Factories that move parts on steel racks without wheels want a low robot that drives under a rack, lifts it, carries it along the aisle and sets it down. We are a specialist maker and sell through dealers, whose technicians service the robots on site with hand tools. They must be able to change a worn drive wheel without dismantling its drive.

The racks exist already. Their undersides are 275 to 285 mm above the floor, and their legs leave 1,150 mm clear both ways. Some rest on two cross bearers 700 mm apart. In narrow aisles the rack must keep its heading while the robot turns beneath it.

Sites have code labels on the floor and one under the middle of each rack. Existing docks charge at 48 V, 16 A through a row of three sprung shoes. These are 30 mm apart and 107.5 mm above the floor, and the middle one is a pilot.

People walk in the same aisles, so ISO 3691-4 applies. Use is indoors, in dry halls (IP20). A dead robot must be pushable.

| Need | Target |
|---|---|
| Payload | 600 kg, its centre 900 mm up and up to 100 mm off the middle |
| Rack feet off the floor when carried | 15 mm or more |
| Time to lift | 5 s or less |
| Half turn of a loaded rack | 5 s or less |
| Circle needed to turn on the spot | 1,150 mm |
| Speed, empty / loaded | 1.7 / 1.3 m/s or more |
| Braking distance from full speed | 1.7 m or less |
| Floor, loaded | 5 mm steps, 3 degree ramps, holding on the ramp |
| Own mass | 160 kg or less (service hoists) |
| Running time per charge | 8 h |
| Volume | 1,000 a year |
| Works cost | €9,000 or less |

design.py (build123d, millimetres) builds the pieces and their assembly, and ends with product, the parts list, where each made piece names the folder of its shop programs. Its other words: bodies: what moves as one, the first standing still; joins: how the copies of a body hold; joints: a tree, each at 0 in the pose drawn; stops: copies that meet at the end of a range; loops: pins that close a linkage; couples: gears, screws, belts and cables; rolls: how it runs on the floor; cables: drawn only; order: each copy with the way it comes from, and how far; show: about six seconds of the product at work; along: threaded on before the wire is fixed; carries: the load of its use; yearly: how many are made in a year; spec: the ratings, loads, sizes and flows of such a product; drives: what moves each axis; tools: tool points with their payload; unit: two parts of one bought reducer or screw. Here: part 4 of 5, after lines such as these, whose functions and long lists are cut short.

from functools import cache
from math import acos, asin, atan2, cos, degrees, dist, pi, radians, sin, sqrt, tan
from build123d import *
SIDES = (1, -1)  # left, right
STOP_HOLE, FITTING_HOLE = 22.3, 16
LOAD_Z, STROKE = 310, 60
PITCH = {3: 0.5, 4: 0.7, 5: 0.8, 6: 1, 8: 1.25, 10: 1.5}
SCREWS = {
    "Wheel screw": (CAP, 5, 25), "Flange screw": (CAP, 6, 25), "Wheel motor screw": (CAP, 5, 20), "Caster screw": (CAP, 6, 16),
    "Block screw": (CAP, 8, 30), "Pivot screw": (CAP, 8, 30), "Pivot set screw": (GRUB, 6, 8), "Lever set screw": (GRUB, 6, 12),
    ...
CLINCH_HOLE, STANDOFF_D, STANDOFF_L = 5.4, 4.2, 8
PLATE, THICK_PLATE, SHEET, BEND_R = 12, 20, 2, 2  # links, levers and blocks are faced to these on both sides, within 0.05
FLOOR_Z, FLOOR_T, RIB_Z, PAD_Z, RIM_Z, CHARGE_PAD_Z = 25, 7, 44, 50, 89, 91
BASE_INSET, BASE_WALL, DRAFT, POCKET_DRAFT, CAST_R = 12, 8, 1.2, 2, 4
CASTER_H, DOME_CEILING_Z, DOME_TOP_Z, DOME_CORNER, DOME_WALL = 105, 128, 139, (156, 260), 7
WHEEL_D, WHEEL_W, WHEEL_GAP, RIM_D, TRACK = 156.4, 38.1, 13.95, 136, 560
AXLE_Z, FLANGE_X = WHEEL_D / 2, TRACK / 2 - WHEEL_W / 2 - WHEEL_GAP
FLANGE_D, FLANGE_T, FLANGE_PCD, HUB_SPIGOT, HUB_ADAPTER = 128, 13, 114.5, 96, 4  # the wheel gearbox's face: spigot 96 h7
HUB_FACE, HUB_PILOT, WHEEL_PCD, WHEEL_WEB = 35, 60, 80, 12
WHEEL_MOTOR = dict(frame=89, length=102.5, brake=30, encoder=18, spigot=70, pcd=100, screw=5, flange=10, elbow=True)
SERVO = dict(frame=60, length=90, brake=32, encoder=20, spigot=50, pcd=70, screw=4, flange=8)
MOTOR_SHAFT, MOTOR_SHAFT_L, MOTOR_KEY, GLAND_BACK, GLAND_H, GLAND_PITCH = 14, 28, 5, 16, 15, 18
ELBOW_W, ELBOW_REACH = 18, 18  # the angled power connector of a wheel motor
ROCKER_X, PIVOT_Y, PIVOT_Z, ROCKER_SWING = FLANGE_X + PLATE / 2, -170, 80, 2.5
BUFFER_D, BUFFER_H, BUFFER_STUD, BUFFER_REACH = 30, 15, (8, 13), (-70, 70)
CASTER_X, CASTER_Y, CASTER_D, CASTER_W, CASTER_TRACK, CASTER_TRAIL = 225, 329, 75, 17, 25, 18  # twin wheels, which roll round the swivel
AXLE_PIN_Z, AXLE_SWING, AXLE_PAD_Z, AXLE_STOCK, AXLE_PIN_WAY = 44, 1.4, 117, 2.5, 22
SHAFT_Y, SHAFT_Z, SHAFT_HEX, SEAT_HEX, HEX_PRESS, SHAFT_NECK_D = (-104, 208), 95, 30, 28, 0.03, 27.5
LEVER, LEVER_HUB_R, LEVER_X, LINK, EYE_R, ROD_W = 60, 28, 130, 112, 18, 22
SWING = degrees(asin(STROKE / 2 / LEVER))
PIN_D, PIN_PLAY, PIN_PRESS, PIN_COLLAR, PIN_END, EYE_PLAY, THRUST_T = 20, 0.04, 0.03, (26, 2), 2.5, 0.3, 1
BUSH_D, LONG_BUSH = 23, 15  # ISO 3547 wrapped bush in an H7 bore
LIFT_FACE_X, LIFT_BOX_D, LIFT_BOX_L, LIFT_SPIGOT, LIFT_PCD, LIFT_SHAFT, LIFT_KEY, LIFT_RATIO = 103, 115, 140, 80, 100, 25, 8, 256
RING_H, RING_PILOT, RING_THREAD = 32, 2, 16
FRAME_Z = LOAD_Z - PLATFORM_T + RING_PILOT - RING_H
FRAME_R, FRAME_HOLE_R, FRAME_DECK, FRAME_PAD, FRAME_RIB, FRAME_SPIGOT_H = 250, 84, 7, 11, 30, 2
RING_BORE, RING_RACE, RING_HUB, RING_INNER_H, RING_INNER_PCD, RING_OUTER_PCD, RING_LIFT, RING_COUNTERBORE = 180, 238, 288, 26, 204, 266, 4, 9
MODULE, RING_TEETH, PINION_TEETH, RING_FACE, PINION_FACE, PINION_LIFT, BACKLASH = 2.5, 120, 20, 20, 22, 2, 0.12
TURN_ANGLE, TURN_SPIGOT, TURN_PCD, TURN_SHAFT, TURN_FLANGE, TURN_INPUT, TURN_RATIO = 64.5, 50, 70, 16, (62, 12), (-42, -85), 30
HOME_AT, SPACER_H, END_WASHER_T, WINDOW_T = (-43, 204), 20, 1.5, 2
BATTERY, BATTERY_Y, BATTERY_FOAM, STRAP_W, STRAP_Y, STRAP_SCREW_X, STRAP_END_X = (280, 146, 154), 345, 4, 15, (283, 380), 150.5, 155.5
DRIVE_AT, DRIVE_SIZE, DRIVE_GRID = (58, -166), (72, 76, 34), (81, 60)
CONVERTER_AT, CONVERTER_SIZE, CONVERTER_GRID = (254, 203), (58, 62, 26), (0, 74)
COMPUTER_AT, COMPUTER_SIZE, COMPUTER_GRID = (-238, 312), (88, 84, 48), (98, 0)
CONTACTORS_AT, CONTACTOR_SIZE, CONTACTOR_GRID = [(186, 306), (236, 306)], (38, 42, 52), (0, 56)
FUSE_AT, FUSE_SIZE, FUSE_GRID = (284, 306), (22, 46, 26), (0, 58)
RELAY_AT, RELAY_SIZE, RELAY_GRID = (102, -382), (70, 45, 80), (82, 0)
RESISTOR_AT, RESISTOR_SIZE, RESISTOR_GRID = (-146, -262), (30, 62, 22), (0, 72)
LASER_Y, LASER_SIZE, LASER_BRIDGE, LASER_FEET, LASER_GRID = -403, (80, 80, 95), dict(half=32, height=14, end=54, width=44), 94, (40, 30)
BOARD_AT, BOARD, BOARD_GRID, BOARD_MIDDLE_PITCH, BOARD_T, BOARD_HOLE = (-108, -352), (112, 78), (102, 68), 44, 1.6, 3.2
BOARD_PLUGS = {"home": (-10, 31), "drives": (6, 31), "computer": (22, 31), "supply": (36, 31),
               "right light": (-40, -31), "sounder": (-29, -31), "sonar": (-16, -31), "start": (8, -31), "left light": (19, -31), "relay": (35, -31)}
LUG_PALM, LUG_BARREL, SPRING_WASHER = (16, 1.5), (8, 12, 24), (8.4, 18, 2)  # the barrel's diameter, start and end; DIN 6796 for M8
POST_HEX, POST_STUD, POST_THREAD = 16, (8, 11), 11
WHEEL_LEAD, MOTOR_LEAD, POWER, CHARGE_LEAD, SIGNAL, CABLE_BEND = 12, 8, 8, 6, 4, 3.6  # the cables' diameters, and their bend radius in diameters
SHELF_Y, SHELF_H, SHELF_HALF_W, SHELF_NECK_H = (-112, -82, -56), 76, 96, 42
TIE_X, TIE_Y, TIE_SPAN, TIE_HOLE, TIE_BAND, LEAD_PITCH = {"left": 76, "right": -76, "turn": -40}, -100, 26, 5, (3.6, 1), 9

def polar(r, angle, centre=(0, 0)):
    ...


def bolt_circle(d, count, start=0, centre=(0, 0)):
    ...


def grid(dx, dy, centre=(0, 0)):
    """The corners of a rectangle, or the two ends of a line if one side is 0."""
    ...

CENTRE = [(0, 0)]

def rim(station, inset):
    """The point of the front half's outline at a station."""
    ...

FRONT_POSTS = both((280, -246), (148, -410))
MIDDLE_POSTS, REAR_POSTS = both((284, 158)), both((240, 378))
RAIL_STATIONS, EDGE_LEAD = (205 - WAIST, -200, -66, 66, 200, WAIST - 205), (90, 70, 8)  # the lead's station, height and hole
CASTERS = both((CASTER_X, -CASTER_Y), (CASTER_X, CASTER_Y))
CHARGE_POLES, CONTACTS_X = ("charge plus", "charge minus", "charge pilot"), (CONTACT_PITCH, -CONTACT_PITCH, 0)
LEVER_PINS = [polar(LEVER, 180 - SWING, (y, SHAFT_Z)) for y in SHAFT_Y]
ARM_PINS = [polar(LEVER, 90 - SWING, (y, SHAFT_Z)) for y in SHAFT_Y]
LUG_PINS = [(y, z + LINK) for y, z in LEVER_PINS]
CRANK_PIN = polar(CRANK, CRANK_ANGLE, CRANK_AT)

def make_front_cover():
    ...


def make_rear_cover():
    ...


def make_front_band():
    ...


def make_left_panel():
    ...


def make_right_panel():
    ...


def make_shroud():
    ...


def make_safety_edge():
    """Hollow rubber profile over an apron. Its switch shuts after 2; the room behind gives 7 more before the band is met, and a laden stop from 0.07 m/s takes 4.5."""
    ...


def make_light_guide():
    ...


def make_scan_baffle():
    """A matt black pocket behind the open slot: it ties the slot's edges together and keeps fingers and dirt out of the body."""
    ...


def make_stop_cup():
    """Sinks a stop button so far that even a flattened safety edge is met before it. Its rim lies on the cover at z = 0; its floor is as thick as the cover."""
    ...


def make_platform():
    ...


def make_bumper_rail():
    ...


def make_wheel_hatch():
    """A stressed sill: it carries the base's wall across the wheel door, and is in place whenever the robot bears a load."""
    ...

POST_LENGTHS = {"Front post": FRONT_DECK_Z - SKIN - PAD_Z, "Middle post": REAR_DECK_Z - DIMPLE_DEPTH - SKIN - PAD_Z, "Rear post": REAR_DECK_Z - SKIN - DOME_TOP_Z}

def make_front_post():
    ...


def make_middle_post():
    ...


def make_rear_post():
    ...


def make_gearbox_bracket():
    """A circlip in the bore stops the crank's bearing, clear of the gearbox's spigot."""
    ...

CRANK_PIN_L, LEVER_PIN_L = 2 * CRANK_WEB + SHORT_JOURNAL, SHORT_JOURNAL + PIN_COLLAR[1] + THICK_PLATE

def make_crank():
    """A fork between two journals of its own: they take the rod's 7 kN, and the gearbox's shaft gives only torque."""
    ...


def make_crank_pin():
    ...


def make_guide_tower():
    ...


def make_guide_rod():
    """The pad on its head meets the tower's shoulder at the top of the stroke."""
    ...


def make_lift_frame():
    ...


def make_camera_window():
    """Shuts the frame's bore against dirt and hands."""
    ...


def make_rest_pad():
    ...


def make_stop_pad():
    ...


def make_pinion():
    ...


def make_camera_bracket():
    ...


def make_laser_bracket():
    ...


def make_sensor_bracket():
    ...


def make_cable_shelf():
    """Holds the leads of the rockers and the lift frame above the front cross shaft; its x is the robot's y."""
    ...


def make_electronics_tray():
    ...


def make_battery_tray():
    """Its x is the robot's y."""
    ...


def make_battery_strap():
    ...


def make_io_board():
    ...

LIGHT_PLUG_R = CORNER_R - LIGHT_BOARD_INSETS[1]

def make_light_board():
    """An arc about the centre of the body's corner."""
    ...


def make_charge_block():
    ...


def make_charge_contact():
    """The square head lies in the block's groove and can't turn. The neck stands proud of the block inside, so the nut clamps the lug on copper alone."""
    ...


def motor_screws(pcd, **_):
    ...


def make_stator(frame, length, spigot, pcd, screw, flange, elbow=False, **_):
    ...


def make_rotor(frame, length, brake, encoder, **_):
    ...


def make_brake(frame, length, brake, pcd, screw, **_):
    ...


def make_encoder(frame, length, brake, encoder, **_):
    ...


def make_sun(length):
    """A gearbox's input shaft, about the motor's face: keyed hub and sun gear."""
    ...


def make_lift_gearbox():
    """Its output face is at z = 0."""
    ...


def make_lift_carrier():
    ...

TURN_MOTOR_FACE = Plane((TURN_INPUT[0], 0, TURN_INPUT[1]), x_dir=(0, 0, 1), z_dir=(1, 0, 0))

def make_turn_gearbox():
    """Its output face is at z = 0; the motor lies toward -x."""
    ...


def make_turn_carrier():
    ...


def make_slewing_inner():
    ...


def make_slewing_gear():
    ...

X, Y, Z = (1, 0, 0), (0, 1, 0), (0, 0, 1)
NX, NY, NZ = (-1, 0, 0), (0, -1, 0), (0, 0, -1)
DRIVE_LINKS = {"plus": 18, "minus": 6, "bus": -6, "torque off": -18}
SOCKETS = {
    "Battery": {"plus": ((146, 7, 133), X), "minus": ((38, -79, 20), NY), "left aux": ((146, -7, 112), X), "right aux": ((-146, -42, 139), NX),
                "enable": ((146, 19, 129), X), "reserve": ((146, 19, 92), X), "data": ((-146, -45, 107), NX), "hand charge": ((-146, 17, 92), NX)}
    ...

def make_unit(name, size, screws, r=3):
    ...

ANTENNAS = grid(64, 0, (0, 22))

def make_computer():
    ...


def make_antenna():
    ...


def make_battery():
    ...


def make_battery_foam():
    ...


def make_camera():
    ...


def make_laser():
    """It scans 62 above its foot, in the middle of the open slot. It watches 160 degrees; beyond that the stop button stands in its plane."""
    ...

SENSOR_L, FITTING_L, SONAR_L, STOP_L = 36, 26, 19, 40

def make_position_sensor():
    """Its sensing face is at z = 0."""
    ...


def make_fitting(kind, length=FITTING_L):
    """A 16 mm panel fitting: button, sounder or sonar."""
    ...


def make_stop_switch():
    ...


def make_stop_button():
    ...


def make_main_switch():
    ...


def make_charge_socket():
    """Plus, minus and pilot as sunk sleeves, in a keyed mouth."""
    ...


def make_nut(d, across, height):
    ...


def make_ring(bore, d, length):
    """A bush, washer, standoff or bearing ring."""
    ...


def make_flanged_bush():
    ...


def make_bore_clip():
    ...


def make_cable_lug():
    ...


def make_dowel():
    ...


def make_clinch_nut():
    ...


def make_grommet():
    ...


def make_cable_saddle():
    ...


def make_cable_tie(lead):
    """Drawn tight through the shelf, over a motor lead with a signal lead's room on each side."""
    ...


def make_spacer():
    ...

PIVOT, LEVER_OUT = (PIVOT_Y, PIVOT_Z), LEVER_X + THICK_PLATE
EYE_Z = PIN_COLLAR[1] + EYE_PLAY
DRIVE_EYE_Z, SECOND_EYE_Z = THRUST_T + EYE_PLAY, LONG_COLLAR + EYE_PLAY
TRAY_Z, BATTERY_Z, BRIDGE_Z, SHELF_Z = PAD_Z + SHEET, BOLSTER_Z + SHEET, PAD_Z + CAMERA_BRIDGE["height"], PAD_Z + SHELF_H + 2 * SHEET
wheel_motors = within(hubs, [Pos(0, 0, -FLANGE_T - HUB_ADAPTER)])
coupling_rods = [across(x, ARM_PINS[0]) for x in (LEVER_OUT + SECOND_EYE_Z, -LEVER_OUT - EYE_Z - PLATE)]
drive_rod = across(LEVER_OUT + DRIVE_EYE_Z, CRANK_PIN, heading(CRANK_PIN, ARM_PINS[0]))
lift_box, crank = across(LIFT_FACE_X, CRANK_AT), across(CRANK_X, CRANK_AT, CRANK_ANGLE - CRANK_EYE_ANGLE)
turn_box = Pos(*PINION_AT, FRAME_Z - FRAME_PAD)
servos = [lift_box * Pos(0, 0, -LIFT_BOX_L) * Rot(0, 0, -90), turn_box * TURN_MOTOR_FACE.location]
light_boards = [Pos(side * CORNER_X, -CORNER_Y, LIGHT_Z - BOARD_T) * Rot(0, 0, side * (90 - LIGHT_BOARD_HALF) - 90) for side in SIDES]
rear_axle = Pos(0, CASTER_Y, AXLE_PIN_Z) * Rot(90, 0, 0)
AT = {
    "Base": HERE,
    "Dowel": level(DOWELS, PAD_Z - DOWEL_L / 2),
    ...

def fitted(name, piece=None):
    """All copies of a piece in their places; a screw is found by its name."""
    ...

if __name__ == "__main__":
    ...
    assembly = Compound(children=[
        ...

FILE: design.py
        *fitted("Crank", make_crank()),  # Crank
        *fitted("Crank bush", make_flanged_bush()),  # Crank bush
        *fitted("Crank pin", make_crank_pin()),  # Crank pin
        *fitted("Crank set screw"),  # Crank set screw
        *fitted("Gearbox bracket", make_gearbox_bracket()),  # Gearbox bracket
        *fitted("Bore circlip", make_bore_clip()),  # Bore circlip
        *fitted("Lift gearbox", make_lift_gearbox()),  # Lift gearbox
        *fitted("Lift carrier", make_lift_carrier()),  # Lift carrier
        *fitted("Lift sun", make_sun(70)),  # Lift sun
        *fitted("Lift gearbox screw"),  # Lift gearbox screw
        *fitted("Bracket screw"),  # Bracket screw
        *fitted("Servo stator", make_stator(**SERVO)),  # Servo stator
        *fitted("Servo rotor", make_rotor(**SERVO)),  # Servo rotor
        *fitted("Servo brake", make_brake(**SERVO)),  # Servo brake
        *fitted("Servo encoder", make_encoder(**SERVO)),  # Servo encoder
        *fitted("Servo screw"),  # Servo screw
        *fitted("Guide tower", make_guide_tower()),  # Guide tower
        *fitted("Guide bush", make_ring(PIN_D, BUSH_D, LONG_BUSH)),  # Guide bush
        *fitted("Rest pad", make_rest_pad()),  # Rest pad
        *fitted("Tower screw"),  # Tower screw
        *fitted("Guide rod", make_guide_rod()),  # Guide rod
        *fitted("Stop pad", make_stop_pad()),  # Stop pad
        *fitted("Guide screw"),  # Guide screw
        *fitted("Lift frame", make_lift_frame()),  # Lift frame
        *fitted("Slewing inner", make_slewing_inner()),  # Slewing inner
        *fitted("Slewing gear", make_slewing_gear()),  # Slewing gear
        *fitted("Camera window", make_camera_window()),  # Camera window
        *fitted("Lug screw"),  # Lug screw
        *fitted("Lug dowel", make_dowel()),  # Lug dowel
        *fitted("Ring screw"),  # Ring screw
        *fitted("Turn gearbox", make_turn_gearbox()),  # Turn gearbox
        *fitted("Turn carrier", make_turn_carrier()),  # Turn carrier
        *fitted("Turn input", make_sun(8)),  # Turn input
        *fitted("Turn gearbox screw"),  # Turn gearbox screw
        *fitted("Pinion", make_pinion()),  # Pinion
        *fitted("Pinion washer", make_ring(5.3, 20, END_WASHER_T)),  # Pinion washer
        *fitted("Pinion screw"),  # Pinion screw
        *fitted("Platform", make_platform()),  # Platform
        *fitted("Platform screw"),  # Platform screw
        *fitted("Home pin", make_dowel()),  # Home pin
        *fitted("Spacer", make_spacer()),  # Spacer
        *fitted("Shroud", make_shroud()),  # Shroud
        *fitted("Shroud screw"),  # Shroud screw
        *fitted("Sensor bracket", make_sensor_bracket()),  # Sensor bracket
        *fitted("Position sensor", make_position_sensor()),  # Position sensor
        *fitted("Sensor nut", make_nut(8, 13, 4)),  # Sensor nut
        *fitted("Camera bracket", make_camera_bracket()),  # Camera bracket
        *fitted("Camera", make_camera()),  # Camera
        *fitted("Camera screw"),  # Camera screw
        *fitted("Camera nut", make_nut(4, 7, 3.2)),  # Camera nut
        *fitted("Cable shelf", make_cable_shelf()),  # Cable shelf
        *fitted("Cable tie", make_cable_tie(WHEEL_LEAD)),  # Cable tie
        *fitted("Turn cable tie", make_cable_tie(MOTOR_LEAD)),  # Turn cable tie
        *fitted("Cable saddle", make_cable_saddle()),  # Cable saddle
        *fitted("Grommet", make_grommet()),  # Grommet
        *fitted("Servo drive", make_unit("Servo drive", DRIVE_SIZE, DRIVE_GRID)),  # Servo drive
        *fitted("Braking resistor", make_unit("Braking resistor", RESISTOR_SIZE, RESISTOR_GRID)),  # Braking resistor
        *fitted("Converter", make_unit("Converter", CONVERTER_SIZE, CONVERTER_GRID)),  # Converter
        *fitted("Computer", make_computer()),  # Computer
        *fitted("Antenna", make_antenna()),  # Antenna
        *fitted("Contactor", make_unit("Contactor", CONTACTOR_SIZE, CONTACTOR_GRID, 14)),  # Contactor
        *fitted("Fuse", make_unit("Fuse", FUSE_SIZE, FUSE_GRID)),  # Fuse
        *fitted("Unit screw"),  # Unit screw
        *fitted("Electronics tray", make_electronics_tray()),  # Electronics tray
        *fitted("Sheet screw"),  # Sheet screw
        *fitted("Clinch nut", make_clinch_nut()),  # Clinch nut
        *fitted("Standoff", make_ring(3, STANDOFF_D, STANDOFF_L)),  # Standoff
        *fitted("IO board", make_io_board()),  # IO board
        *fitted("Board screw"),  # Board screw
        *fitted("Safety relay", make_unit("Safety relay", RELAY_SIZE, RELAY_GRID)),  # Safety relay
        *fitted("Laser bracket", make_laser_bracket()),  # Laser bracket
        *fitted("Laser", make_laser()),  # Laser
        *fitted("Laser screw"),  # Laser screw
        *fitted("Tray screw"),  # Tray screw
        *fitted("Battery tray", make_battery_tray()),  # Battery tray
        *fitted("Battery", make_battery()),  # Battery
        *fitted("Battery strap", make_battery_strap()),  # Battery strap
        *fitted("Battery foam", make_battery_foam()),  # Battery foam
        *fitted("Strap screw"),  # Strap screw
        *fitted("Charge block", make_charge_block()),  # Charge block
        *fitted("Charge contact", make_charge_contact()),  # Charge contact
        *fitted("Cable lug", make_cable_lug()),  # Cable lug
        *fitted("Contact washer", make_ring(*SPRING_WASHER)),  # Contact washer
        *fitted("Contact nut", make_nut(8, 13, 6.8)),  # Contact nut
        *fitted("Charge screw"),  # Charge screw
        *fitted("Bumper rail", make_bumper_rail()),  # Bumper rail
        *fitted("Rail screw"),  # Rail screw
        *fitted("Safety edge", make_safety_edge()),  # Safety edge
        *fitted("Wheel hatch", make_wheel_hatch()),  # Wheel hatch
        *fitted("Hatch screw"),  # Hatch screw
        *fitted("Front post", make_front_post()),  # Front post
        *fitted("Middle post", make_middle_post()),  # Middle post
        *fitted("Rear post", make_rear_post()),  # Rear post
        *fitted("Front cover", make_front_cover()),  # Front cover
        *fitted("Front band", make_front_band()),  # Front band
        *fitted("Left panel", make_left_panel()),  # Left panel
        *fitted("Right panel", make_right_panel()),  # Right panel
        *fitted("Rear cover", make_rear_cover()),  # Rear cover
        *fitted("Cover screw"),  # Cover screw
        *fitted("Light guide", make_light_guide()),  # Light guide
        *fitted("Light board", make_light_board()),  # Light board
        *fitted("Light screw"),  # Light screw
        *fitted("Scan baffle", make_scan_baffle()),  # Scan baffle
        *fitted("Stop cup", make_stop_cup()),  # Stop cup
        *fitted("Stop switch", make_stop_switch()),  # Stop switch
        *fitted("Stop button", make_stop_button()),  # Stop button
        *fitted("Main switch", make_main_switch()),  # Main switch
        *fitted("Release switch", make_main_switch()),  # Release switch
        *fitted("Charge socket", make_charge_socket()),  # Charge socket
        *fitted("Switch nut", make_nut(22, 26, 4)),  # Switch nut
        *fitted("Sounder", make_fitting("sounder")),  # Sounder
        *fitted("Sonar", make_fitting("sonar", SONAR_L)),  # Sonar
        *fitted("Push button", make_fitting("button")),  # Push button
        *fitted("Fitting nut", make_nut(FITTING_HOLE, 19, 3)),  # Fitting nut
    ])


# The product

def each(*names):
    """The names of all copies of these pieces."""
    return [f"{name}-{k + 1}" for name in names for k in range(len(AT[name]))]


def some(name, *numbers):
    return [f"{name}-{k}" for k in numbers]


def share(k, *names, of=2):
    """The k-th of equal shares of these pieces' copies, counted from 1."""
    return [copy for name in names for copy in each(name)[(k - 1) * len(AT[name]) // of:k * len(AT[name]) // of]]


def made(material, finish, *names, **more):
    return {name: {"folder": name.lower().replace(" ", "_"), "material": material, "finish": finish, **more} for name in names}


def bought(what, finish, grams, threads=(), **more):
    return {"bought": what, "finish": finish, "grams": grams, **({"threads": list(threads)} if threads else {}), **more}


def threads(points, d, z0, z1, male=False, pitch=None, plane=Plane.XY):
    return [{"male": male, "d": d, "pitch": pitch or PITCH[d], "from": list(plane.from_local_coords((x, y, z0))), "to": list(plane.from_local_coords((x, y, z1)))} for x, y in points]


def motor_pieces(prefix, what, grams):
    finishes = {"stator": "black paint", "rotor": "steel", "brake": "dark grey paint", "encoder": "black plastic"}
    return {f"{prefix} {part}": bought(what, finish, g) for (part, finish), g in zip(finishes.items(), grams)}


WHEEL_RATIO = 10
BLACK, ORANGE, S355 = "#16181c paint", "#f2601c paint", "structural steel S355"
WHEEL_BOX = f"planetary wheel hub gearbox {WHEEL_RATIO}:1, 70 N m, IP54"
LIFT_BOX = f"planetary gearbox size 120, {LIFT_RATIO}:1, 260 N m, 416 N m peak"
TURN_BOX = f"right-angle planetary gearbox size 60 with taper roller output, {TURN_RATIO}:1, 55 N m, 88 N m peak, 3000 N radial"
WHEEL, CASTER = "drive wheel 156.4 x 38.1, polyurethane on aluminium", f"twin-wheel swivel castor {CASTER_D} mm, 300 kg"
BEARING_4204, BEARING_6010 = "double-row ball bearing 4204-2RS, 20 x 47 x 18", "ball bearing 6010-2RS, 50 x 80 x 16"
SLEWING_RING = "four-point slewing ring bearing 180 x 305, sealed, hardened external gear module 2.5 x 120"
STOP = "emergency stop switch 22 mm, two NC contacts, 24 V"
FLANGED_BUSH = "PTFE-lined flanged plain bearing bush 20 x 23 x 16.5"

PIECES = {
    # The castings are ordered in temper T6, as their cast steps say; the foundry treats them before they are milled
    **made("aluminium A356", BLACK, "Base", threads=threads(FRONT_POSTS + MIDDLE_POSTS, POST_STUD[0], PAD_Z, PAD_Z - POST_STUD[1] - 2) + threads(REAR_POSTS, POST_STUD[0], DOME_TOP_Z, DOME_CEILING_Z)),
    **made("aluminium A356", "aluminium", "Lift frame", "Rear axle"),
    **made("aluminium 6061-T6", "#3c4547 paint", "Platform"),
    **made("aluminium 6061-T6", "aluminium", "Guide tower"),
    **made("aluminium 6061-T6", "aluminium", *POST_LENGTHS, threads=threads(CENTRE, POST_STUD[0], -2, -POST_STUD[1], True)),
    **made("aluminium 5052-H32", "aluminium", "Bumper rail", "Electronics tray"),
    **made("aluminium 5052-H32", BLACK, "Wheel hatch"),
    **made(S355, "dark grey paint", "Rocker arm", "Rocker hub", "Caster seat"),
    **made(S355, "zinc steel", "Pivot block", "Bearing block", "Lift cheek", "Gearbox bracket", "Bell crank", "Frame lug", "Lift link", "Coupling rod", "Drive rod"),
    **made("steel C45", "blackened steel", "Cross shaft"),
    **made("alloy steel 42CrMo4", "blackened steel", "Crank"),
    **made("case-hardening steel 16MnCr5", "steel", "Pivot pin", "Axle pin", "Link pin", "Drive pin", "Coupling pin", "Lever pin", "Crank pin", "Guide rod", "Pinion"),
    **made("steel DC01", "zinc steel", "Camera bracket", "Laser bracket", "Sensor bracket", "Cable shelf", "Battery tray", "Battery strap"),
    **made("ABS", BLACK, "Front cover", "Rear cover"),
    **made("ABS", "black plastic", "Shroud", "Scan baffle"),
    **made("ABS", ORANGE, "Front band", "Left panel", "Right panel"),
    **made("ABS", "#e8c020 plastic", "Stop cup"),
    **made("acrylic", "#2fe69a plastic", "Light guide"),
    **made("PC", "clear", "Camera window"),
    **made("acetal (POM)", "black plastic", "Charge block"),
    **made("copper", "nickel", "Charge contact"),
    **made("rubber NBR", "black rubber", "Rest pad", "Stop pad"),
    **made("FR4", "green plastic", "IO board", "Light board"),
    **{name: {"bought": f"{standard} M{d}x{length}"} for name, (standard, d, length) in SCREWS.items()},
    **{name: {"bought": what} for name, what in (
        ("Dowel", "ISO2338 6x16"), ("Home pin", "ISO2338 6x16"), ("Bearing inner", "BEARING 6204"), ("Bearing outer", "BEARING 6204"), ("Sensor nut", "ISO4035 M8x1"),
        ("Lug dowel", "ISO2338 6x16"), ("Camera nut", "ISO4032 M4"), ("Contact nut", "ISO4032 M8"), ("Clinch nut", "CLINCH M4"), ("Standoff", "STANDOFF M3x8"))},
    **motor_pieces("Wheel", "brushless servo motor 89 mm, 48 V 1000 W, 3.2 N m, with 2 N m brake and safety encoder", (2100, 650, 450, 100)),
    **motor_pieces("Servo", "brushless servo motor 60 mm, 48 V 400 W, 1.27 N m, with brake and encoder", (950, 330, 340, 60)),
    "Wheel gearbox": bought(WHEEL_BOX, "steel", 1700, threads(motor_screws(**WHEEL_MOTOR), 5, -FLANGE_T - HUB_ADAPTER, -HUB_ADAPTER)),
    "Wheel carrier": bought(WHEEL_BOX, "steel", 900, threads(bolt_circle(WHEEL_PCD, 8), 5, HUB_FACE, 19.5)),
    "Wheel sun": bought(WHEEL_BOX, "steel", 70),
    "Lift gearbox": bought(LIFT_BOX, "dark grey paint", 6300, threads(bolt_circle(LIFT_PCD, 4, 45), 8, 0, -18) + threads(motor_screws(**SERVO), 4, -LIFT_BOX_L, 13 - LIFT_BOX_L)),
    "Lift carrier": bought(LIFT_BOX, "steel", 2700),
    "Lift sun": bought(LIFT_BOX, "steel", 100),
    "Turn gearbox": bought(TURN_BOX, "dark grey paint", 1600, threads(bolt_circle(TURN_PCD, 4, 45), 5, 0, -10) + threads(motor_screws(**SERVO), 4, 0, 13, plane=TURN_MOTOR_FACE)),
    "Turn carrier": bought(TURN_BOX, "steel", 390, threads(CENTRE, 5, FRAME_PAD + PINION_LIFT + PINION_FACE - 0.3, FRAME_PAD + PINION_LIFT + PINION_FACE - 14)),
    "Turn input": bought(TURN_BOX, "steel", 60),
    "Wheel rim": bought(WHEEL, "aluminium", 580),
    "Tyre": bought(WHEEL, "#2a2a2a plastic", 210),
    "Caster plate": bought(CASTER, "zinc steel", 310),
    "Caster fork": bought(CASTER, "zinc steel", 290),
    "Caster wheel": bought(CASTER, "#2a2a2a plastic", 160),
    "Cheek bearing inner": bought(BEARING_4204, "steel", 40),
    "Cheek bearing outer": bought(BEARING_4204, "steel", 100),
    "Crank bearing inner": bought(BEARING_6010, "steel", 90),
    "Crank bearing outer": bought(BEARING_6010, "steel", 170),
    "Slewing inner": bought(SLEWING_RING, "steel", 3700),
    "Slewing gear": bought(SLEWING_RING, "steel", 5000, threads(bolt_circle(RING_OUTER_PCD, 8, 22.5), 8, RING_H, RING_H - 19)),
    "Pivot bush": bought(FLANGED_BUSH, "bronze", 16),
    "Axle bush": bought(FLANGED_BUSH, "bronze", 16),
    "Crank bush": bought(FLANGED_BUSH, "bronze", 16),
    "Guide bush": bought("PTFE-lined plain bearing bush 20 x 23 x 15", "bronze", 11),
    "Link bush": bought("PTFE-lined plain bearing bush 20 x 23 x 12", "bronze", 9),
    "Thrust washer": bought("shim washer DIN 988 20 x 28 x 1", "steel", 2),
    "Circlip": bought("circlip DIN 471 20 x 1.2", "blackened steel", 1.3, material="spring steel", flexible=True),
    "Bore circlip": bought("circlip DIN 472 80 x 2.5", "blackened steel", 22, material="spring steel", flexible=True),
    "Cable lug": bought("tinned copper crimp cable lug M8, 6 mm2", "nickel", 5, material="copper"),
    "Contact washer": bought("conical spring washer DIN 6796 M8", "zinc steel", 3),  # 2.6 high when free; the nut presses it flat
    "Pinion washer": bought("large washer 5.3 x 20 x 1.5", "zinc steel", 3),
    "Buffer": bought("rubber buffer 30 x 15, 70 Shore A, with M8 stud", "black rubber", 28, threads(CENTRE, BUFFER_STUD[0], 0, -BUFFER_STUD[1], True)),
    "Spacer": bought("hexagon spacer M5 x 20, male and female", "zinc steel", 8, threads(CENTRE, 5, 0, -8, True) + threads(CENTRE, 5, SPACER_H, SPACER_H - 10)),
    "Grommet": bought("cable grommet for an 8 mm hole", "black rubber", 0.4, material="rubber EPDM"),
    "Cable saddle": bought("self-adhesive cable saddle 20 x 24", "#e8e4d8 plastic", 2, material="PA6"),
    **{name: bought("cable tie 3.6 x 100", "#e8e4d8 plastic", 0.4, material="PA6", flexible=True) for name in ("Cable tie", "Turn cable tie")},
    "Safety edge": bought("safety edge 53 x 21, rubber profile with switch strip and 8.2 kOhm end resistor, 24 V", "black rubber", 700, material="rubber EPDM"),
    "Battery": bought("LiFePO4 battery 48 V 24 Ah, 72 A, 144 A for 10 s, with BMS protection, thermistor, CAN, enable input, fused auxiliary outputs "
                      "and two charge ports that the charger's pilot wakes", "#33507a paint", 13000),
    "Battery foam": bought(f"self-adhesive foam tape {STRAP_W} x 6", "black rubber", 5, material="foam"),
    "Servo drive": bought("dual-channel CAN servo drive 48 V, 2 x 30 A, 60 A peak, with logic supply input, inrush limiter, chopper, brake outputs, encoder feed-through, "
                          "safe torque off and safely limited speed", "aluminium", 420),
    "Braking resistor": bought("braking resistor 2.2 Ohm in an aluminium case, 2 kJ a pulse", "aluminium", 110),
    "Converter": bought("DC-DC converter, 48 V in, 12 to 24 V out, 100 W", "aluminium", 240),

    "Computer": bought("fanless navigation computer 12 V 15 W with gyro and Wi-Fi", "dark grey paint", 600, threads(ANTENNAS, 6.35, COMPUTER_SIZE[2], COMPUTER_SIZE[2] + 8, True, 0.706)),
    "Antenna": bought("stub Wi-Fi antenna 2.4 and 5 GHz, SMA", "black plastic", 6, threads(CENTRE, 6.35, 0, 9.5, pitch=0.706)),
    "Contactor": bought("DC contactor 48 V 150 A with mirror contact, coil 24 V", "black plastic", 210),
    "Fuse": bought("fuse 80 A 58 V in its holder", "black plastic", 60),
    "Safety relay": bought("configurable safety relay PL e, 24 V 5 W, with speed monitor for two encoders, CAN, two-channel and safety edge inputs, timed and field-select outputs",
                           "#e8c020 plastic", 320),
    "Camera": bought("code camera with ring light 12 V 4 W", "black paint", 170),
    "Laser": bought("safety laser scanner PL d, 270 degrees, 32 switched field sets, 24 V 6 W", "black plastic", 800, threads(grid(*LASER_GRID), 4, 0, 8)),
    "Position sensor": bought("inductive sensor M8 x 1, 3 mm range, 24 V", "nickel", 15, threads(CENTRE, 8, 0, 4 - SENSOR_L, True, 1)),
    "Stop switch": bought(STOP, "#c8a020 plastic", 35, threads(CENTRE, 22, 0, -14, True, 1)),
    "Stop button": bought(STOP, "#d8262c plastic", 10),
    "Main switch": bought("key switch 22 mm, 48 V 1 A", "nickel", 50, threads(CENTRE, 22, 0, -14, True, 1)),
    "Release switch": bought("two-pole key switch 22 mm, 48 V 1 A", "nickel", 50, threads(CENTRE, 22, 0, -14, True, 1)),
    "Charge socket": bought("three-pole charging socket 22 mm, 60 V 20 A", "black plastic", 30, threads(CENTRE, 22, 0, -14, True, 1)),
    "Switch nut": bought("panel nut M22 x 1", "black plastic", 2, threads(CENTRE, 22, 0, 4, pitch=1)),
    **{name: bought(what, "stainless steel", 20, threads(CENTRE, FITTING_HOLE, 0, -14, True, 1)) for name, what in (
        ("Sounder", "panel buzzer 16 mm, 24 V"), ("Sonar", "ultrasonic sensor 16 mm, 24 V"), ("Push button", "piezo push button switch 16 mm, 24 V"))},
    "Fitting nut": bought("panel nut M16 x 1", "nickel", 3, threads(CENTRE, FITTING_HOLE, 0, 3, pitch=1)),
}
for name in ("Cover screw", "Platform screw", "Shroud screw", "Hatch screw"):
    PIECES[name]["finish"] = "blackened steel"

SIDE_NAMES = {1: "left", 2: "right"}
CORNER_NAMES = {1: "front left", 2: "front right", 3: "rear left", 4: "rear right"}
CASTER_WHEELS = {f"{corner} caster {twin}": f"{corner} swivel" for corner in CORNER_NAMES.values() for twin in "ab"}
BODIES = {
    "chassis": ["Base-1"],
    **{f"{side} rocker": share(k, "Rocker arm", "Rocker hub", "Caster seat", "Pivot bush", "Wheel gearbox", "Wheel stator", "Wheel brake", "Wheel encoder", "Flange screw", "Wheel motor screw")
       + share(k, "Caster plate", "Caster screw", of=4) for k, side in SIDE_NAMES.items()},
    "rear axle": each("Rear axle", "Axle bush") + share(2, "Rest pad", "Caster plate", "Caster screw"),
    **{f"{side} wheel": share(k, "Wheel carrier", "Wheel rim", "Tyre", "Wheel screw") for k, side in SIDE_NAMES.items()},
    **{f"{side} rotor": share(k, "Wheel rotor", "Wheel sun") for k, side in SIDE_NAMES.items()},
    **{f"{corner} swivel": some("Caster fork", k) for k, corner in CORNER_NAMES.items()},
    **{name: [copy] for name, copy in zip(CASTER_WHEELS, each("Caster wheel"))},
    "lift rotor": ["Servo rotor-1", "Lift sun-1"],
    "crank": each("Lift carrier", "Crank", "Crank bearing inner", "Crank pin", "Crank set screw"),
    "drive rod": each("Drive rod") + some("Link bush", 13, 14),
    "front shaft": share(1, "Cross shaft", "Bell crank", "Lever set screw", "Lever pin", "Pin set screw") + each("Drive pin", "Thrust washer", "Cheek bearing inner")
    + ["Bearing inner-1", "Link pin-5"] + some("Circlip", 5, 7),
    "rear shaft": share(2, "Cross shaft", "Bell crank", "Lever set screw", "Lever pin", "Pin set screw") + some("Bearing inner", 2, 3) + ["Coupling pin-1", "Link pin-6"] + some("Circlip", 6, 8),
    "left coupling rod": ["Coupling rod-1"] + some("Link bush", 9, 10),
    "right coupling rod": ["Coupling rod-2"] + some("Link bush", 11, 12),
    **{f"{corner} link": some("Lift link", k) + some("Link bush", 2 * k - 1, 2 * k) for k, corner in CORNER_NAMES.items()},
    "lift frame": each("Lift frame", "Frame lug", "Lug screw", "Guide rod", "Stop pad", "Guide screw", "Slewing inner", "Ring screw", "Turn gearbox", "Turn gearbox screw", "Spacer", "Shroud", "Shroud screw", "Camera window")
    + share(2, "Servo stator", "Servo brake", "Servo encoder", "Servo screw") + some("Link pin", *CORNER_NAMES) + some("Circlip", *CORNER_NAMES) + each("Lug dowel") + ["Position sensor-3", "Sensor nut-5"],
    "turntable": each("Slewing gear", "Platform", "Platform screw", "Home pin"),
    "pinion": each("Turn carrier", "Pinion", "Pinion washer", "Pinion screw"),
    "turn rotor": ["Servo rotor-2", "Turn input-1"],
}
RODS = [name for name in BODIES if name.endswith((" rod", " link"))]
PIN_SEATS = dict(zip(each("Link pin", "Drive pin", "Coupling pin"), each("Frame lug") + some("Bell crank", 2, 4, 1, 3)))

# Screws are locked too, in metal with medium threadlocker and next to plastics with a nylon patch
JOINS = [
    *[[f"{piece}-{k}", f"Rocker arm-{k}", "weld"] for piece in ("Rocker hub", "Caster seat") for k in SIDE_NAMES],  # MAG fillets, on a seat only between its holes
    # Wrapped bushes are sold oversize and clinch parts swage the sheet; all are drawn at their holes' size
    *[[bush, f"{seat}-{k}", "press"] for kind, seat in (("Pivot bush", "Rocker hub"), ("Guide bush", "Guide tower")) for k in SIDE_NAMES for bush in share(k, kind)],
    *[[bush, BODIES[name][0], "press"] for name in RODS for bush in BODIES[name][1:]],
    *[[copy, seat, "press"] for copy, seat in PIN_SEATS.items()],
    *[[copy, f"Cross shaft-{k}", "press"] for k in (1, 2) for copy in share(k, "Bell crank")],
    *[[ring, seat, "press"] for ring, seat in zip(each("Bearing inner", "Cheek bearing inner", "Crank bearing inner"), some("Cross shaft", 1, 2, 2, 1) + ["Crank-1"])],
    ["Crank bush-1", "Lift cheek-1", "press"],
    ["Bore circlip-1", "Gearbox bracket-1", "snap"],
    ["Crank bearing outer-1", "Gearbox bracket-1", "glue"],  # slid up to the circlip with retaining compound; this bearing locates the crank
    *[[bush, "Rear axle-1", "press"] for bush in each("Axle bush")],
    *[[copy, "Lift frame-1", "press"] for copy in each("Lug dowel")],
    *[[copy, "Base-1", "press"] for copy in each("Dowel", "Grommet")],
    *[[copy, "Electronics tray-1", "press"] for copy in each("Clinch nut", "Standoff")],
    ["Home pin-1", "Platform-1", "press"],
    *[[f"{piece}-{k}", f"{seat}-{k}", "glue"] for piece, seat in (("Rest pad", "Guide tower"), ("Stop pad", "Guide rod"), ("Safety edge", "Bumper rail"), ("Battery foam", "Battery strap"))
      for k in (1, 2)],
    *[[copy, "Rear axle-1", "glue"] for copy in share(2, "Rest pad")],
    *[[copy, "Front cover-1", "glue"] for copy in each("Front band", "Light guide", "Scan baffle") + ["Stop cup-1"]],
    *[[copy, "Rear cover-1", "glue"] for copy in each("Left panel", "Right panel") + ["Stop cup-2"]],
    *[[copy, "Base-1", "glue"] for copy in each("Cable saddle")],
    *[[copy, "Cable shelf-1", "tie"] for copy in each("Cable tie", "Turn cable tie")],
    ["Camera window-1", "Lift frame-1", "glue"],
]


def hinge(name, on, at, axis=X, **more):
    return {"name": name, "type": "hinge", "on": on, "moves": name, "at": list(at), "axis": axis, **more}


LINK_X, DRIVE_ROD_X = LEVER_X - EYE_Z - PLATE / 2, LEVER_OUT + DRIVE_EYE_Z + PLATE / 2
COUPLING_X = {name: at.position.X + PLATE / 2 for name, at in zip(SIDE_NAMES.values(), coupling_rods)}
CORNERS = list(zip(CORNER_NAMES.values(), (0, 0, 1, 1), SIDES * 2))  # name, front or rear, side
JOINTS = [
    # No load or catch holds a rocker or the rear axle: the floor under its wheels does, and swings it over steps and dips
    *[hinge(f"{name} rocker", "chassis", (side * ROCKER_X, *PIVOT), range=[-ROCKER_SWING, ROCKER_SWING], holds_by="load") for name, side in zip(SIDE_NAMES.values(), SIDES)],
    hinge("rear axle", "chassis", rear_axle.position, Y, range=[-AXLE_SWING, AXLE_SWING], holds_by="load"),
    *[hinge(f"{name} wheel", f"{name} rocker", (side * TRACK / 2, 0, AXLE_Z)) for name, side in zip(SIDE_NAMES.values(), SIDES)],
    *[hinge(f"{name} rotor", f"{name} rocker", at.position) for name, at in zip(SIDE_NAMES.values(), wheel_motors)],
    {"name": "lift", "type": "slide", "on": "chassis", "moves": "lift frame", "at": [0, 0, FRAME_Z], "axis": Z, "range": [-STROKE, 0]},
    hinge("turntable", "lift frame", (0, 0, FRAME_Z + RING_H / 2), Z),
    hinge("pinion", "lift frame", turn_box.position, Z),
    hinge("turn rotor", "lift frame", servos[1].position),
    *[hinge(f"{name} shaft", "chassis", (0, y, SHAFT_Z)) for name, y in zip(("front", "rear"), SHAFT_Y)],
    *[hinge(f"{name} link", f"{name.split()[0]} shaft", (side * LINK_X, *LEVER_PINS[end])) for name, end, side in CORNERS],
    *[hinge(f"{name} coupling rod", "front shaft", (x, *ARM_PINS[0])) for name, x in COUPLING_X.items()],
    hinge("crank", "chassis", lift_box.position),
    hinge("drive rod", "crank", (DRIVE_ROD_X, *CRANK_PIN)),
    hinge("lift rotor", "chassis", servos[0].position),
    *[hinge(f"{name} swivel", "rear axle" if end else f"{name.split()[1]} rocker", (*at, CASTER_H - 15), Z) for (name, end, side), at in zip(CORNERS, CASTERS)],
    *[hinge(name, swivel, at.position) for (name, swivel), at in zip(CASTER_WHEELS.items(), AT["Caster wheel"])],
]
LOOPS = [
    *[{"between": [f"{name} link", "lift frame"], "at": [side * LINK_X, *LUG_PINS[end]], "axis": X} for name, end, side in CORNERS],
    *[{"between": [f"{name} coupling rod", "rear shaft"], "at": [x, *ARM_PINS[1]], "axis": X} for name, x in COUPLING_X.items()],
    {"between": ["drive rod", "front shaft"], "at": [DRIVE_ROD_X, *ARM_PINS[0]], "axis": X},
]


def put(copies, way=None, travel=60):
    return {"put": [copies] if isinstance(copies, str) else copies, **({"from": list(way), "travel": travel} if way else {})}


def aside(name, build, way, travel=60):
    """Builds a group on the bench, then puts it in."""
    return [{"group": name, "steps": build}, put(f"@{name}", way, travel)]


def axial(copies, way=1, travel=60):
    """Each copy along its own axis."""
    return [put(copy, tuple(Plane(place_of(copy)).z_dir * way), travel) for copy in copies]


def place_of(copy):
    name, _, number = copy.rpartition("-")
    return AT[name][int(number) - 1]


def motor(prefix, k):
    return share(k, *[f"{prefix} {part}" for part in ("stator", "rotor", "brake", "encoder")])


def caster_steps(k):
    return [put(share(k, "Caster plate", "Caster fork", "Caster wheel", of=4), NZ, 100), put(share(k, "Caster screw", of=4), NZ, 100)]


def rocker_steps(k, outside, inside):
    return [put(f"Rocker arm-{k}"), put(f"Rocker hub-{k}", outside), put(f"Caster seat-{k}", NZ), *axial(share(k, "Pivot bush"), -1),
            put(share(k, "Wheel gearbox", "Wheel carrier", "Wheel sun"), inside, 80), put(share(k, "Flange screw"), inside),
            put(motor("Wheel", k), inside), put(share(k, "Wheel motor screw"), inside, 170),
            put(share(k, "Wheel rim", "Tyre"), outside), put(share(k, "Wheel screw"), outside), *caster_steps(k),
            put(f"Pivot pin-{k}", outside, 100), put(f"Pivot block-{2 * k - 1}", X), put(f"Pivot block-{2 * k}", NX), put(share(k, "Pivot set screw"), Z)]


def pinned(seat):
    return [put(seat), *[step for copy in PIN_SEATS if PIN_SEATS[copy] == seat for step in axial([copy], -1 if copy == "Drive pin-1" else 1)]]


def shaft_steps(k):
    build = [put(f"Cross shaft-{k}")]
    for n, way in ((2 * k - 1, X), (2 * k, NX)):
        build += [*aside(f"bell crank {n}", pinned(f"Bell crank-{n}"), way, 100), *axial([f"Lever set screw-{n}"])]
    return build


def bearing_steps(k, way):
    return [put([f"Bearing inner-{k}", f"Bearing outer-{k}"], way), put(f"Bearing block-{k}", way)]


def bushed(name, way, travel):
    return aside(f"bushed {name}", [put(BODIES[name][0]), put(BODIES[name][1:], tuple(Plane(place_of(BODIES[name][0])).z_dir))], way, travel)


def lift_drive_steps():
    """The crank with its gearbox and rod, the front cross shaft, and the cheek over both their ends."""
    return [put("Gearbox bracket-1"), put("Bore circlip-1", X), *aside("crank with its bearing", [put("Crank-1"), put(each("Crank bearing inner", "Crank bearing outer"), NX)], X),
            put(each("Lift gearbox", "Lift carrier", "Lift sun"), NX, 80), put(each("Lift gearbox screw"), X, 100), put(motor("Servo", 1), NX), put(share(1, "Servo screw"), NX, 160),
            *bushed("drive rod", tuple(Plane(drive_rod).x_dir), 60), put("Crank pin-1", X), *axial(each("Crank set screw")),
            *aside("front cross shaft", [*shaft_steps(1), *bearing_steps(1, NX), put(each("Cheek bearing inner", "Cheek bearing outer"), X), put("Thrust washer-1", X)], NX, 32),
            *aside("bushed cheek", [put("Lift cheek-1"), put("Crank bush-1", NX)], X)]


def link_steps(k, inside):
    return aside(f"lug and link {k}", [*pinned(f"Frame lug-{k}"), *bushed(f"{CORNER_NAMES[k]} link", inside, 20), put(f"Circlip-{k}", inside, 10)], NZ)


def lever_pin_steps(k, side):
    """The pin comes in from the front under the raised frame, its set screw from the side."""
    ahead = [[0, -70, 0]] if k > 2 else []
    return [{"put": [f"Lever pin-{k}"], "path": [[-side * (LEVER_PIN_L + 3), 0, 0], *ahead, [0, 0, 75], [0, -650, 0]]},
            {"put": [f"Pin set screw-{k}"], "path": [[0, *polar(90, 180 - SWING)], [side * 250, 0, 0]]}]


def tower_steps(k):
    return [put(f"Guide tower-{k}"), put(f"Guide bush-{2 * k - 1}", NZ, 100), put(f"Guide bush-{2 * k}", Z), put(f"Rest pad-{k}", Z),
            *aside(f"padded rod {k}", [put(f"Guide rod-{k}"), put(f"Stop pad-{k}", Z, 140)], NZ, 210)]


# A rocker is reamed, tapped and coated after welding and before it is bushed; the looms are laid before the turntable unit goes on
# That unit comes down with its links and towers hanging from it: the towers' pilots find the base, and the links are pinned last.
ORDER = [
    put("Base-1"), put(each("Dowel", "Buffer", "Cable saddle", "Braking resistor"), Z, 80), put(some("Unit screw", 1, 2), Z), *axial(each("Grommet"), -1, 12),
    *aside("rear axle with its casters", [put("Rear axle-1"), *axial(each("Axle bush"), -1), put(share(2, "Rest pad"), Z), *caster_steps(3), *caster_steps(4)], NZ, 130),
    put("Axle pin-1", Y, 200), put(each("Axle set screw"), Z),
    *aside("left wheel module", rocker_steps(1, X, NX), Z, 150), *aside("right wheel module", rocker_steps(2, NX, X), Z, 150), put(each("Pivot screw"), Z, 150),
    *aside("lift drive", lift_drive_steps(), Z, 150), *aside("rear cross shaft", [*shaft_steps(2), *bearing_steps(2, X), *bearing_steps(3, NX)], Z, 150),
    put(each("Block screw", "Cheek screw", "Bracket screw"), Z, 150),
    put("Thrust washer-2", X, 22), *bushed("left coupling rod", X, 22), *bushed("right coupling rod", NX, 22), *axial(some("Circlip", 5, 6, 7, 8), travel=10),
    *aside("end sensors", [put("Sensor bracket-1"), put(some("Position sensor", 1, 2), X), put(some("Sensor nut", 1, 3), X), put(some("Sensor nut", 2, 4), NX)], Z, 220),
    *aside("cameras", [put("Camera bracket-1"), put("Camera-1", Z), put("Camera-2", NZ, 90), put(each("Camera screw"), Z), put(each("Camera nut"), NZ, 90)], Z, 220),
    *aside("front tray", [put("Electronics tray-1"), put(each("Clinch nut", "Standoff"), NZ),
                          *aside("laser on its bracket", [put("Laser bracket-1"), put("Laser-1", Z), put(each("Laser screw"), NZ)], Z), put("Safety relay-1", Z), put(each("Tray screw"), Z, 120)], Z, 150),
    put("Cable shelf-1", Z, 220), put(each("Sheet screw"), Z, 220), put("IO board-1", Z, 150), put(each("Board screw"), Z, 150),
    put(each("Servo drive", "Converter", "Computer", "Contactor", "Fuse"), Z, 220), put(each("Unit screw", "Antenna")[2:], Z, 220),
    *aside("charging contacts", [put("Charge block-1"), put(each("Charge contact"), Y), *[put(each(name), NY) for name in ("Cable lug", "Contact washer", "Contact nut")]], Z),
    put(each("Charge screw"), Z),
    put("Battery tray-1", Z, 200), put("Battery-1", Z, 200),
    *[step for k in (1, 2) for step in aside(f"padded strap {k}", [put(f"Battery strap-{k}"), put(f"Battery foam-{k}", NZ, 180)], Z, 200)], put(each("Strap screw"), Z, 200),
    *aside("turntable unit", [put("Lift frame-1"),
                              *aside("turn drive", [put(each("Turn gearbox", "Turn carrier", "Turn input")), put(motor("Servo", 2), NX), put(share(2, "Servo screw"), NX, 160)], NZ, 80),
                              put(each("Turn gearbox screw"), Z), put(each("Slewing inner", "Slewing gear"), Z), put(each("Ring screw"), Z),
                              *axial(each("Pinion", "Pinion washer", "Pinion screw") + ["Position sensor-3", "Sensor nut-5"]), put(each("Spacer", "Camera window", "Lug dowel"), Z),
                              *link_steps(1, NX), *link_steps(2, X), *link_steps(3, NX), *link_steps(4, X),
                              *aside("left guide", tower_steps(1), NZ), *aside("right guide", tower_steps(2), NZ), put(each("Lug screw", "Guide screw"), Z)], Z, 200),
    put(each("Tower screw"), Z, 240), *[step for k, side in zip(CORNER_NAMES, SIDES * 2) for step in lever_pin_steps(k, side)],
    {**put(each("Cable tie", "Turn cable tie")), "in_place": "tied"},
    put("Bumper rail-1", NY, 340), put("Bumper rail-2", Y, 340), *axial(each("Rail screw")), put("Safety edge-1", NY, 340), put("Safety edge-2", Y, 340),
    *axial(each("Wheel hatch", "Hatch screw")), put(each(*POST_LENGTHS), Z, 200),
    *aside("front hood", [put("Front cover-1"), put("Front band-1", Z, 150), put("Scan baffle-1", Y),
                          *[put(f"Light guide-{k}", tuple(Plane(at).x_dir)) for k, at in zip(SIDE_NAMES, light_boards)], put(each("Light board"), NZ, 100), put(each("Light screw"), NZ, 100),
                          *axial(["Stop cup-1", "Stop switch-1"]), *axial(["Stop button-1"] + each("Sounder", "Sonar", "Push button")), *axial(["Switch nut-1"] + each("Fitting nut"))], Z, 230),
    *aside("rear hood", [put("Rear cover-1"), put("Left panel-1", X), put("Right panel-1", NX), *axial(["Stop cup-2", "Stop switch-2", "Stop button-2", "Main switch-1", "Release switch-1", "Charge socket-1"]),
                         *axial(some("Switch nut", 2, 3, 4, 5))], Z, 230),
    put(each("Cover screw"), Z), put("Shroud-1", Z, 100), put(each("Shroud screw"), Z),
    *aside("platform with its pin", [put("Platform-1"), put("Home pin-1", NZ)], Z), put(each("Platform screw"), Z),
]


# Harness; a signal run is one sheathed cable with its supply and return
# The leads to the covers have 300 more in a loop, so that a cover can lie beside the robot, and the looms are laced between their saddles

def spot(copy, x, y, z):
    return (place_of(copy) * Pos(x, y, z)).position


def socket(copy, name):
    return spot(copy, *SOCKETS[copy.rpartition("-")[0]][name][0])


def plug(name):
    return spot("IO board-1", *BOARD_PLUGS[name], BOARD_T)


def gland(copy, side, frame, length, **_):
    return spot(copy, side * GLAND_PITCH / 2, frame / 2 + GLAND_H, GLAND_BACK - length)


def elbow(copy):
    return spot(copy, 0, WHEEL_MOTOR["frame"] / 2 + GLAND_H, GLAND_BACK - WHEEL_MOTOR["length"] - ELBOW_REACH)


def tail(copy, length, beside=0):
    return spot(copy, beside, 0, -length)


def barrel(copy, beyond=0):
    return spot(copy, 0, LUG_BARREL[2] - 1 + beyond, LUG_BARREL[0] / 2 + 0.2)


def edge_lead(copy):
    return spot(copy, *rim(EDGE_LEAD[0], BASE_INSET - 0.2), EDGE_LEAD[1])


def light_plug(copy):
    return spot(copy, LIGHT_PLUG_R + 2, 0, BOARD_T + 2.5)


def shelf(tie, lane=0):
    """The first corners of a lead that comes down on the cable shelf: a motor lead in lane 0, a signal lead beside it."""
    x, z = TIE_X[tie] + lane * LEAD_PITCH, SHELF_Z + (SIGNAL if lane else MOTOR_LEAD if tie == "turn" else WHEEL_LEAD) / 2
    return (x, SHELF_Y[1] + 20, z + 3), (x, SHELF_Y[1] + 2, z)


def trunk(lane, y, z):
    """The corners of a run that joins the right saddles at y, goes forward through them and turns in between the drives."""
    shift = lane * (SIGNAL + 1)
    return (shift - 47, y, z), (shift - 47, shift - 100, z), (shift - 6, shift - 100, z)


def laid(on, d, corners):
    """Points and directions of a cable that is tied to one body, with each corner rounded."""
    corners = [Vector(p) for p in corners]
    ways = [(b - a).normalized() for a, b in zip(corners, corners[1:])]
    marks = [(corners[0], ways[0])]
    for corner, u, v in zip(corners[1:], ways, ways[1:]):
        half, r = radians(u.get_angle(v)) / 2, CABLE_BEND * d
        crown = [(corner + (v - u).normalized() * (r / cos(half) - r), (u + v).normalized())] if half > pi / 8 else []
        marks += [(corner - u * r * tan(half), u), *crown, (corner + v * r * tan(half), v)]
    marks.append((corners[-1], ways[-1]))
    marks = marks[:1] + [b for a, b in zip(marks, marks[1:]) if (b[0] - a[0]).dot(a[1]) > 0.35]
    return [[on, [round(c, 3) for c in point], [round(c, 4) for c in way]] for point, way in marks]


MOVING_ENDS = {  # these arch free from their last point to the cable shelf
    "left wheel power": ("left rocker", elbow("Wheel stator-1"), (101, 0, 137.7), (88, -21, 137.7)),
    "left wheel signal": ("left rocker", gland("Wheel stator-1", -2, **WHEEL_MOTOR), (143.5, -18, 154), (126, -20, 154)),
    "right wheel power": ("right rocker", elbow("Wheel stator-2"), (-101, 0, 137.7), (-88, -21, 137.7)),
    "right wheel signal": ("right rocker", gland("Wheel stator-2", 2, **WHEEL_MOTOR), (-143.5, -18, 154), (-126, -20, 154)),
    "turn power": ("lift frame", gland("Servo stator-2", -1, **SERVO), (-40.7, 105, 163), (-40.7, 96, 166)),
    "turn signal": ("lift frame", gland("Servo stator-2", 1, **SERVO), (-40.7, 105, 181), (-43, 96, 184)),
    "home sensor": ("lift frame", tail("Position sensor-3", SENSOR_L), (-43, 204, 206), (-43, 115, 206), (-42, 106, 208)),
}
RUNS = {
    "battery plus": (POWER, socket("Battery-1", "plus"), (250, 352, 201), (284, 320, 201), socket("Fuse-1", "in")),
    "fused plus": (POWER, socket("Fuse-1", "out"), (284, 288, 222), (236, 321, 222), socket("Contactor-2", "rear")),
    "contactor link": (POWER, socket("Contactor-2", "front"), (236, 291, 222), (186, 321, 222), socket("Contactor-1", "rear")),
    "drive plus": (POWER, socket("Contactor-1", "front"), (186, 291, 222), (118, 246, 222), (118, 246, 51), (48, 246, 51), (48, -92, 51), (49, -112, 62),
                   socket("Servo drive-1", "plus")),
    "drive minus": (POWER, socket("Battery-1", "minus"), (38, 248, 88), (38, 206, 51), (38, -92, 51), (38, -112, 62), socket("Servo drive-1", "minus")),
    **{f"{name} link": (POWER if name in ("plus", "minus") else SIGNAL, socket("Servo drive-1", f"{name} link out"), socket("Servo drive-2", f"{name} link in")) for name in DRIVE_LINKS},
    "braking resistor": (CHARGE_LEAD, socket("Servo drive-2", "resistor"), (-87, -217, 77), (-87, -234, 66), (-87, -262, 66), socket("Braking resistor-1", "lead")),
    "main switch": (SIGNAL, tail("Main switch-1", STOP_L), (178, 364, 197), socket("Battery-1", "enable")),
    "release supply": (SIGNAL, tail("Release switch-1", STOP_L, 4), (174, 364, 160), socket("Battery-1", "reserve")),
    "brake release": (SIGNAL, tail("Release switch-1", STOP_L, -4), (178, 352, 160), (154, 328, 160), (154, 257.5, 160), (154, 257.5, 59), (45, 257.5, 59),
                      (45, -86, 59), (38, -114, 73), socket("Servo drive-1", "release")),
    "battery data": (SIGNAL, socket("Battery-1", "data"), socket("Computer-1", "battery")),
    **{pole: (CHARGE_LEAD, barrel(lug), barrel(lug, 14), (x, 424, 176), socket("Battery-1", pole)) for pole, lug, x in zip(CHARGE_POLES, each("Cable lug"), CONTACTS_X)},
    "hand charge": (POWER, tail("Charge socket-1", STOP_L), (-177, 362, 160), socket("Battery-1", "hand charge")),
    "turn power": (MOTOR_LEAD, *shelf("turn"), (-40, -150, 134), socket("Servo drive-2", "power a")),
    "turn signal": (SIGNAL, *shelf("turn", -1), (-49, -122, 132), (-49, -140, 112), (-49, -154, 112), (-40, -182, 112), socket("Servo drive-2", "signal a")),
    "left wheel power": (WHEEL_LEAD, shelf("left")[1], (76, -150, 137), socket("Servo drive-1", "power a")),
    "left wheel signal": (SIGNAL, *shelf("left", 1), (85, -150, 132), (76, -182, 132), socket("Servo drive-1", "signal a")),
    "right wheel power": (WHEEL_LEAD, shelf("right")[1], (-76, -150, 137), (40, -150, 137), socket("Servo drive-1", "power b")),
    "right wheel signal": (SIGNAL, *shelf("right", -1), (-85, -182, 132), (40, -182, 132), socket("Servo drive-1", "signal b")),
    "lift power": (MOTOR_LEAD, gland("Servo stator-1", -1, **SERVO), (-111, -215, 114), (-76, -150, 124), socket("Servo drive-2", "power b")),
    "lift signal": (SIGNAL, gland("Servo stator-1", 1, **SERVO), (-111, -216, 96), (-108, -182, 105), (-76, -182, 105), socket("Servo drive-2", "signal b")),
    "24 V converter": (SIGNAL, socket("Battery-1", "left aux"), (263, 338, 180), (263, 245, 180), (254, 219, 180), socket("Converter-1", "in")),
    "12 V converter": (SIGNAL, socket("Battery-1", "right aux"), (-254, 303, 207), (-254, 219, 207), socket("Converter-2", "in")),
    "12 V": (SIGNAL, socket("Converter-2", "out"), (-254, 187, 169), (-268, 215, 169), socket("Computer-1", "supply")),
    "24 V": (SIGNAL, socket("Converter-1", "out"), (254, 187, 97), (222, 187, 97), (222, 253, 97), (172, 253, 97), (172, 253, 59), (50, 253, 59), (50, -86, 59),
             (49, -114, 73), socket("Servo drive-1", "logic in")),
    "24 V board": (SIGNAL, socket("Servo drive-2", "logic out"), (-70, -285, 64), (-72, -299, 83), (-72, -321, 83), plug("supply")),
    "upper camera": (SIGNAL, socket("Computer-1", "up"), (-205, 249, 169), (-176, 249, 169), (-176, 249, 66), (50, 249, 66), (50, 0, 66), (50, 0, 146), socket("Camera-1", "data")),
    "lower camera": (SIGNAL, socket("Computer-1", "down"), (-220, 244, 169), (-176, 244, 169), (-176, 244, 66), (45, 244, 66), (45, 0, 66), (45, 0, 112), socket("Camera-2", "data")),
    "drive control": (SIGNAL, plug("drives"), (-102, -321, 83), (-102, -298, 83), (-102, -282, 58), (-102, -250, 58), (-82, -230, 60), (-82, -218, 64),
                      socket("Servo drive-2", "control")),
    "low sensor": (SIGNAL, tail("Position sensor-1", SENSOR_L), (-204, -167, 65), (-204, -205, 65), (-185, -250, 91), (-185, -334, 91), (85, -334, 91),
                   socket("Safety relay-1", "low sensor")),
    "high sensor": (SIGNAL, tail("Position sensor-2", SENSOR_L), (-204, -167, 125), (-204, -205, 125), (-170, -235, 137), (-170, -312, 137), (-170, -334, 102), (85, -334, 102),
                    socket("Safety relay-1", "high sensor")),
    "left speed": (SIGNAL, socket("Servo drive-1", "speed a"), (71, -225, 59), (-20, -225, 61), (-15, -290, 62), (-15, -334, 62), (30, -334, 62), (52, -334, 80), (85, -334, 80),
                   socket("Safety relay-1", "left speed")),
    "right speed": (SIGNAL, socket("Servo drive-1", "speed b"), (59, -224.5, 64), (-25, -224.5, 65), (-20, -290, 62), (-20, -339, 62), (30, -339, 62), (52, -339, 80), (74, -339, 80),
                    socket("Safety relay-1", "right speed")),
    "home sensor": (SIGNAL, *shelf("turn", 1), (-31, -122, 132), (-28, -155, 100), (-19, -208, 100), (-19, -208, 56), (-118, -208, 56), (-118, -287, 56),
                    (-118, -295, 83), (-118, -321, 83), plug("home")),
    "laser field": (SIGNAL, socket("Laser-1", "field"), (0, -342, 92), (0, -342, 153), (106, -342, 153), (106, -382, 153), socket("Safety relay-1", "laser")),
    "field select": (SIGNAL, socket("Laser-1", "field select"), (14, -342, 92), (14, -342, 147), (90, -342, 147), (120, -342, 147), (120, -382, 154),
                     socket("Safety relay-1", "field select")),
    "laser data": (SIGNAL, socket("Computer-1", "laser"), (-235, 239, 169), (-176, 239, 169), (-176, 239, 50), *trunk(0, 239, 50), (-6, -202, 50), (-25, -222, 50),
                   (-25, -304, 50), (-25, -328, 78), socket("Laser-1", "data")),
    "CAN": (SIGNAL, socket("Computer-1", "can"), (-250, 234, 169), (-176, 234, 169), (-176, 234, 56), *trunk(0, 234, 56), (-6, -214, 56), (-76, -214, 56),
            (-76, -250, 56), (-86, -287, 56), (-86, -295, 83), (-86, -321, 83), plug("computer")),
    "contactor a": (SIGNAL, socket("Contactor-1", "coil and mirror contact"), (197, 306, 208), (197, 267, 208), (197, 267, 146), (-37, 267, 146), *trunk(2, 262, 50),
                    (4, -208, 50), (-15, -228, 50), (-15, -334, 50), (30, -334, 50), (52, -334, 58), (85, -334, 58), socket("Safety relay-1", "contactor a")),
    "contactor b": (SIGNAL, socket("Contactor-2", "coil and mirror contact"), (247, 306, 208), (247, 262, 208), (247, 262, 146), (-42, 262, 146), *trunk(1, 262, 50),
                    (-1, -206, 50), (-20, -226, 50), (-20, -339, 50), (30, -339, 50), (52, -339, 58), (74, -339, 58), socket("Safety relay-1", "contactor b")),
    "torque off": (SIGNAL, socket("Servo drive-2", "torque off"), (-32, -339, 68), (30, -339, 68), (52, -339, 91), (74, -339, 91), socket("Safety relay-1", "torque off")),
    "rear stop": (SIGNAL, tail("Stop switch-2", STOP_L), (-154, 304, 197), (-154, 261, 197), (-154, 261, 56), (-120, 261, 56), (-95, 250, 56), *trunk(1, 250, 56), (-1, -206, 56), (-20, -226, 56),
                  (-20, -339, 56), (30, -339, 56), (52, -339, 69), (74, -339, 69), socket("Safety relay-1", "rear stop")),
    "rear edge": (SIGNAL, edge_lead("Safety edge-2"), (-84, 423.5, 70), (-84, 423.5, 146), (-149, 423.5, 146), (-149, 266, 146), (-149, 266, 56), (-118, 266, 56), (-93, 255, 56),
                  *trunk(2, 255, 56), (4, -208, 56), (-15, -228, 56), (-15, -334, 56), (30, -334, 56), (52, -334, 69), (85, -334, 69), socket("Safety relay-1", "rear edge")),
    "front edge": (SIGNAL, edge_lead("Safety edge-1"), (86, -437, 70), socket("Safety relay-1", "front edge")),
    "relay": (SIGNAL, plug("relay"), (-73, -383, 153), (-73, -353, 153), (78, -353, 153), (78, -382, 153), socket("Safety relay-1", "board")),
    "sounder": (SIGNAL, tail("Sounder-1", FITTING_L), (-74, -426, 162), (-74, -404, 162), (-137, -404, 162), (-137, -404, 86), (-137, -383, 78), plug("sounder")),
    "sonar": (SIGNAL, spot("Sonar-1", -7, 0, 2.5 - SONAR_L), (-40, -443, 151), (-124, -415, 149), (-124, -383, 149), plug("sonar")),
    "reset button": (SIGNAL, tail("Push button-1", FITTING_L), (74, -396, 160), socket("Safety relay-1", "reset")),
    "start button": (SIGNAL, tail("Push button-2", FITTING_L), (111, -415, 160.5), (108, -383, 170), (-100, -383, 170), plug("start")),
    "right light": (SIGNAL, light_plug("Light board-2"), (-260, -340, 168), (-148, -340, 168), (-148, -383, 168), plug("right light")),
    "left light": (SIGNAL, light_plug("Light board-1"), (260, -340, 168), (-89, -340, 168), (-89, -383, 168), plug("left light")),
    "front stop": (SIGNAL, tail("Stop switch-1", STOP_L), (-201, -341, 137), (-115, -347, 139), (-85, -347, 153), (92, -347, 153), (92, -382, 153),
                   socket("Safety relay-1", "front stop")),
}
CABLES = [{"d": d, "finish": "black rubber" if d == SIGNAL else "#e8701c plastic",
           "through": (laid(MOVING_ENDS[name][0], d, MOVING_ENDS[name][1:]) if name in MOVING_ENDS else []) + laid("chassis", d, corners)} for name, (d, *corners) in RUNS.items()]

PAYLOAD_KG = 600
product = {
    "name": "Low-profile lifting factory AMR",
    "yearly": 1000,
    "pieces": PIECES,
    "bodies": BODIES,
    "joins": JOINS,
    "joints": JOINTS,
    "loops": LOOPS,
    "stops": [{"joint": "lift", "at": -STROKE, "between": ["Lift frame-1", "Rest pad-1"]}, {"joint": "lift", "at": 0, "between": ["Stop pad-1", "Guide tower-1"]},
              *[{"joint": f"{side} rocker", "at": way * ROCKER_SWING, "between": [f"Rocker arm-{k}", buffer]} for k, side in SIDE_NAMES.items() for way, buffer in zip(SIDES, share(k, "Buffer"))],
              *[{"joint": "rear axle", "at": -side * AXLE_SWING, "between": [copy, "Base-1"]} for side, copy in zip(SIDES, share(2, "Rest pad"))]],
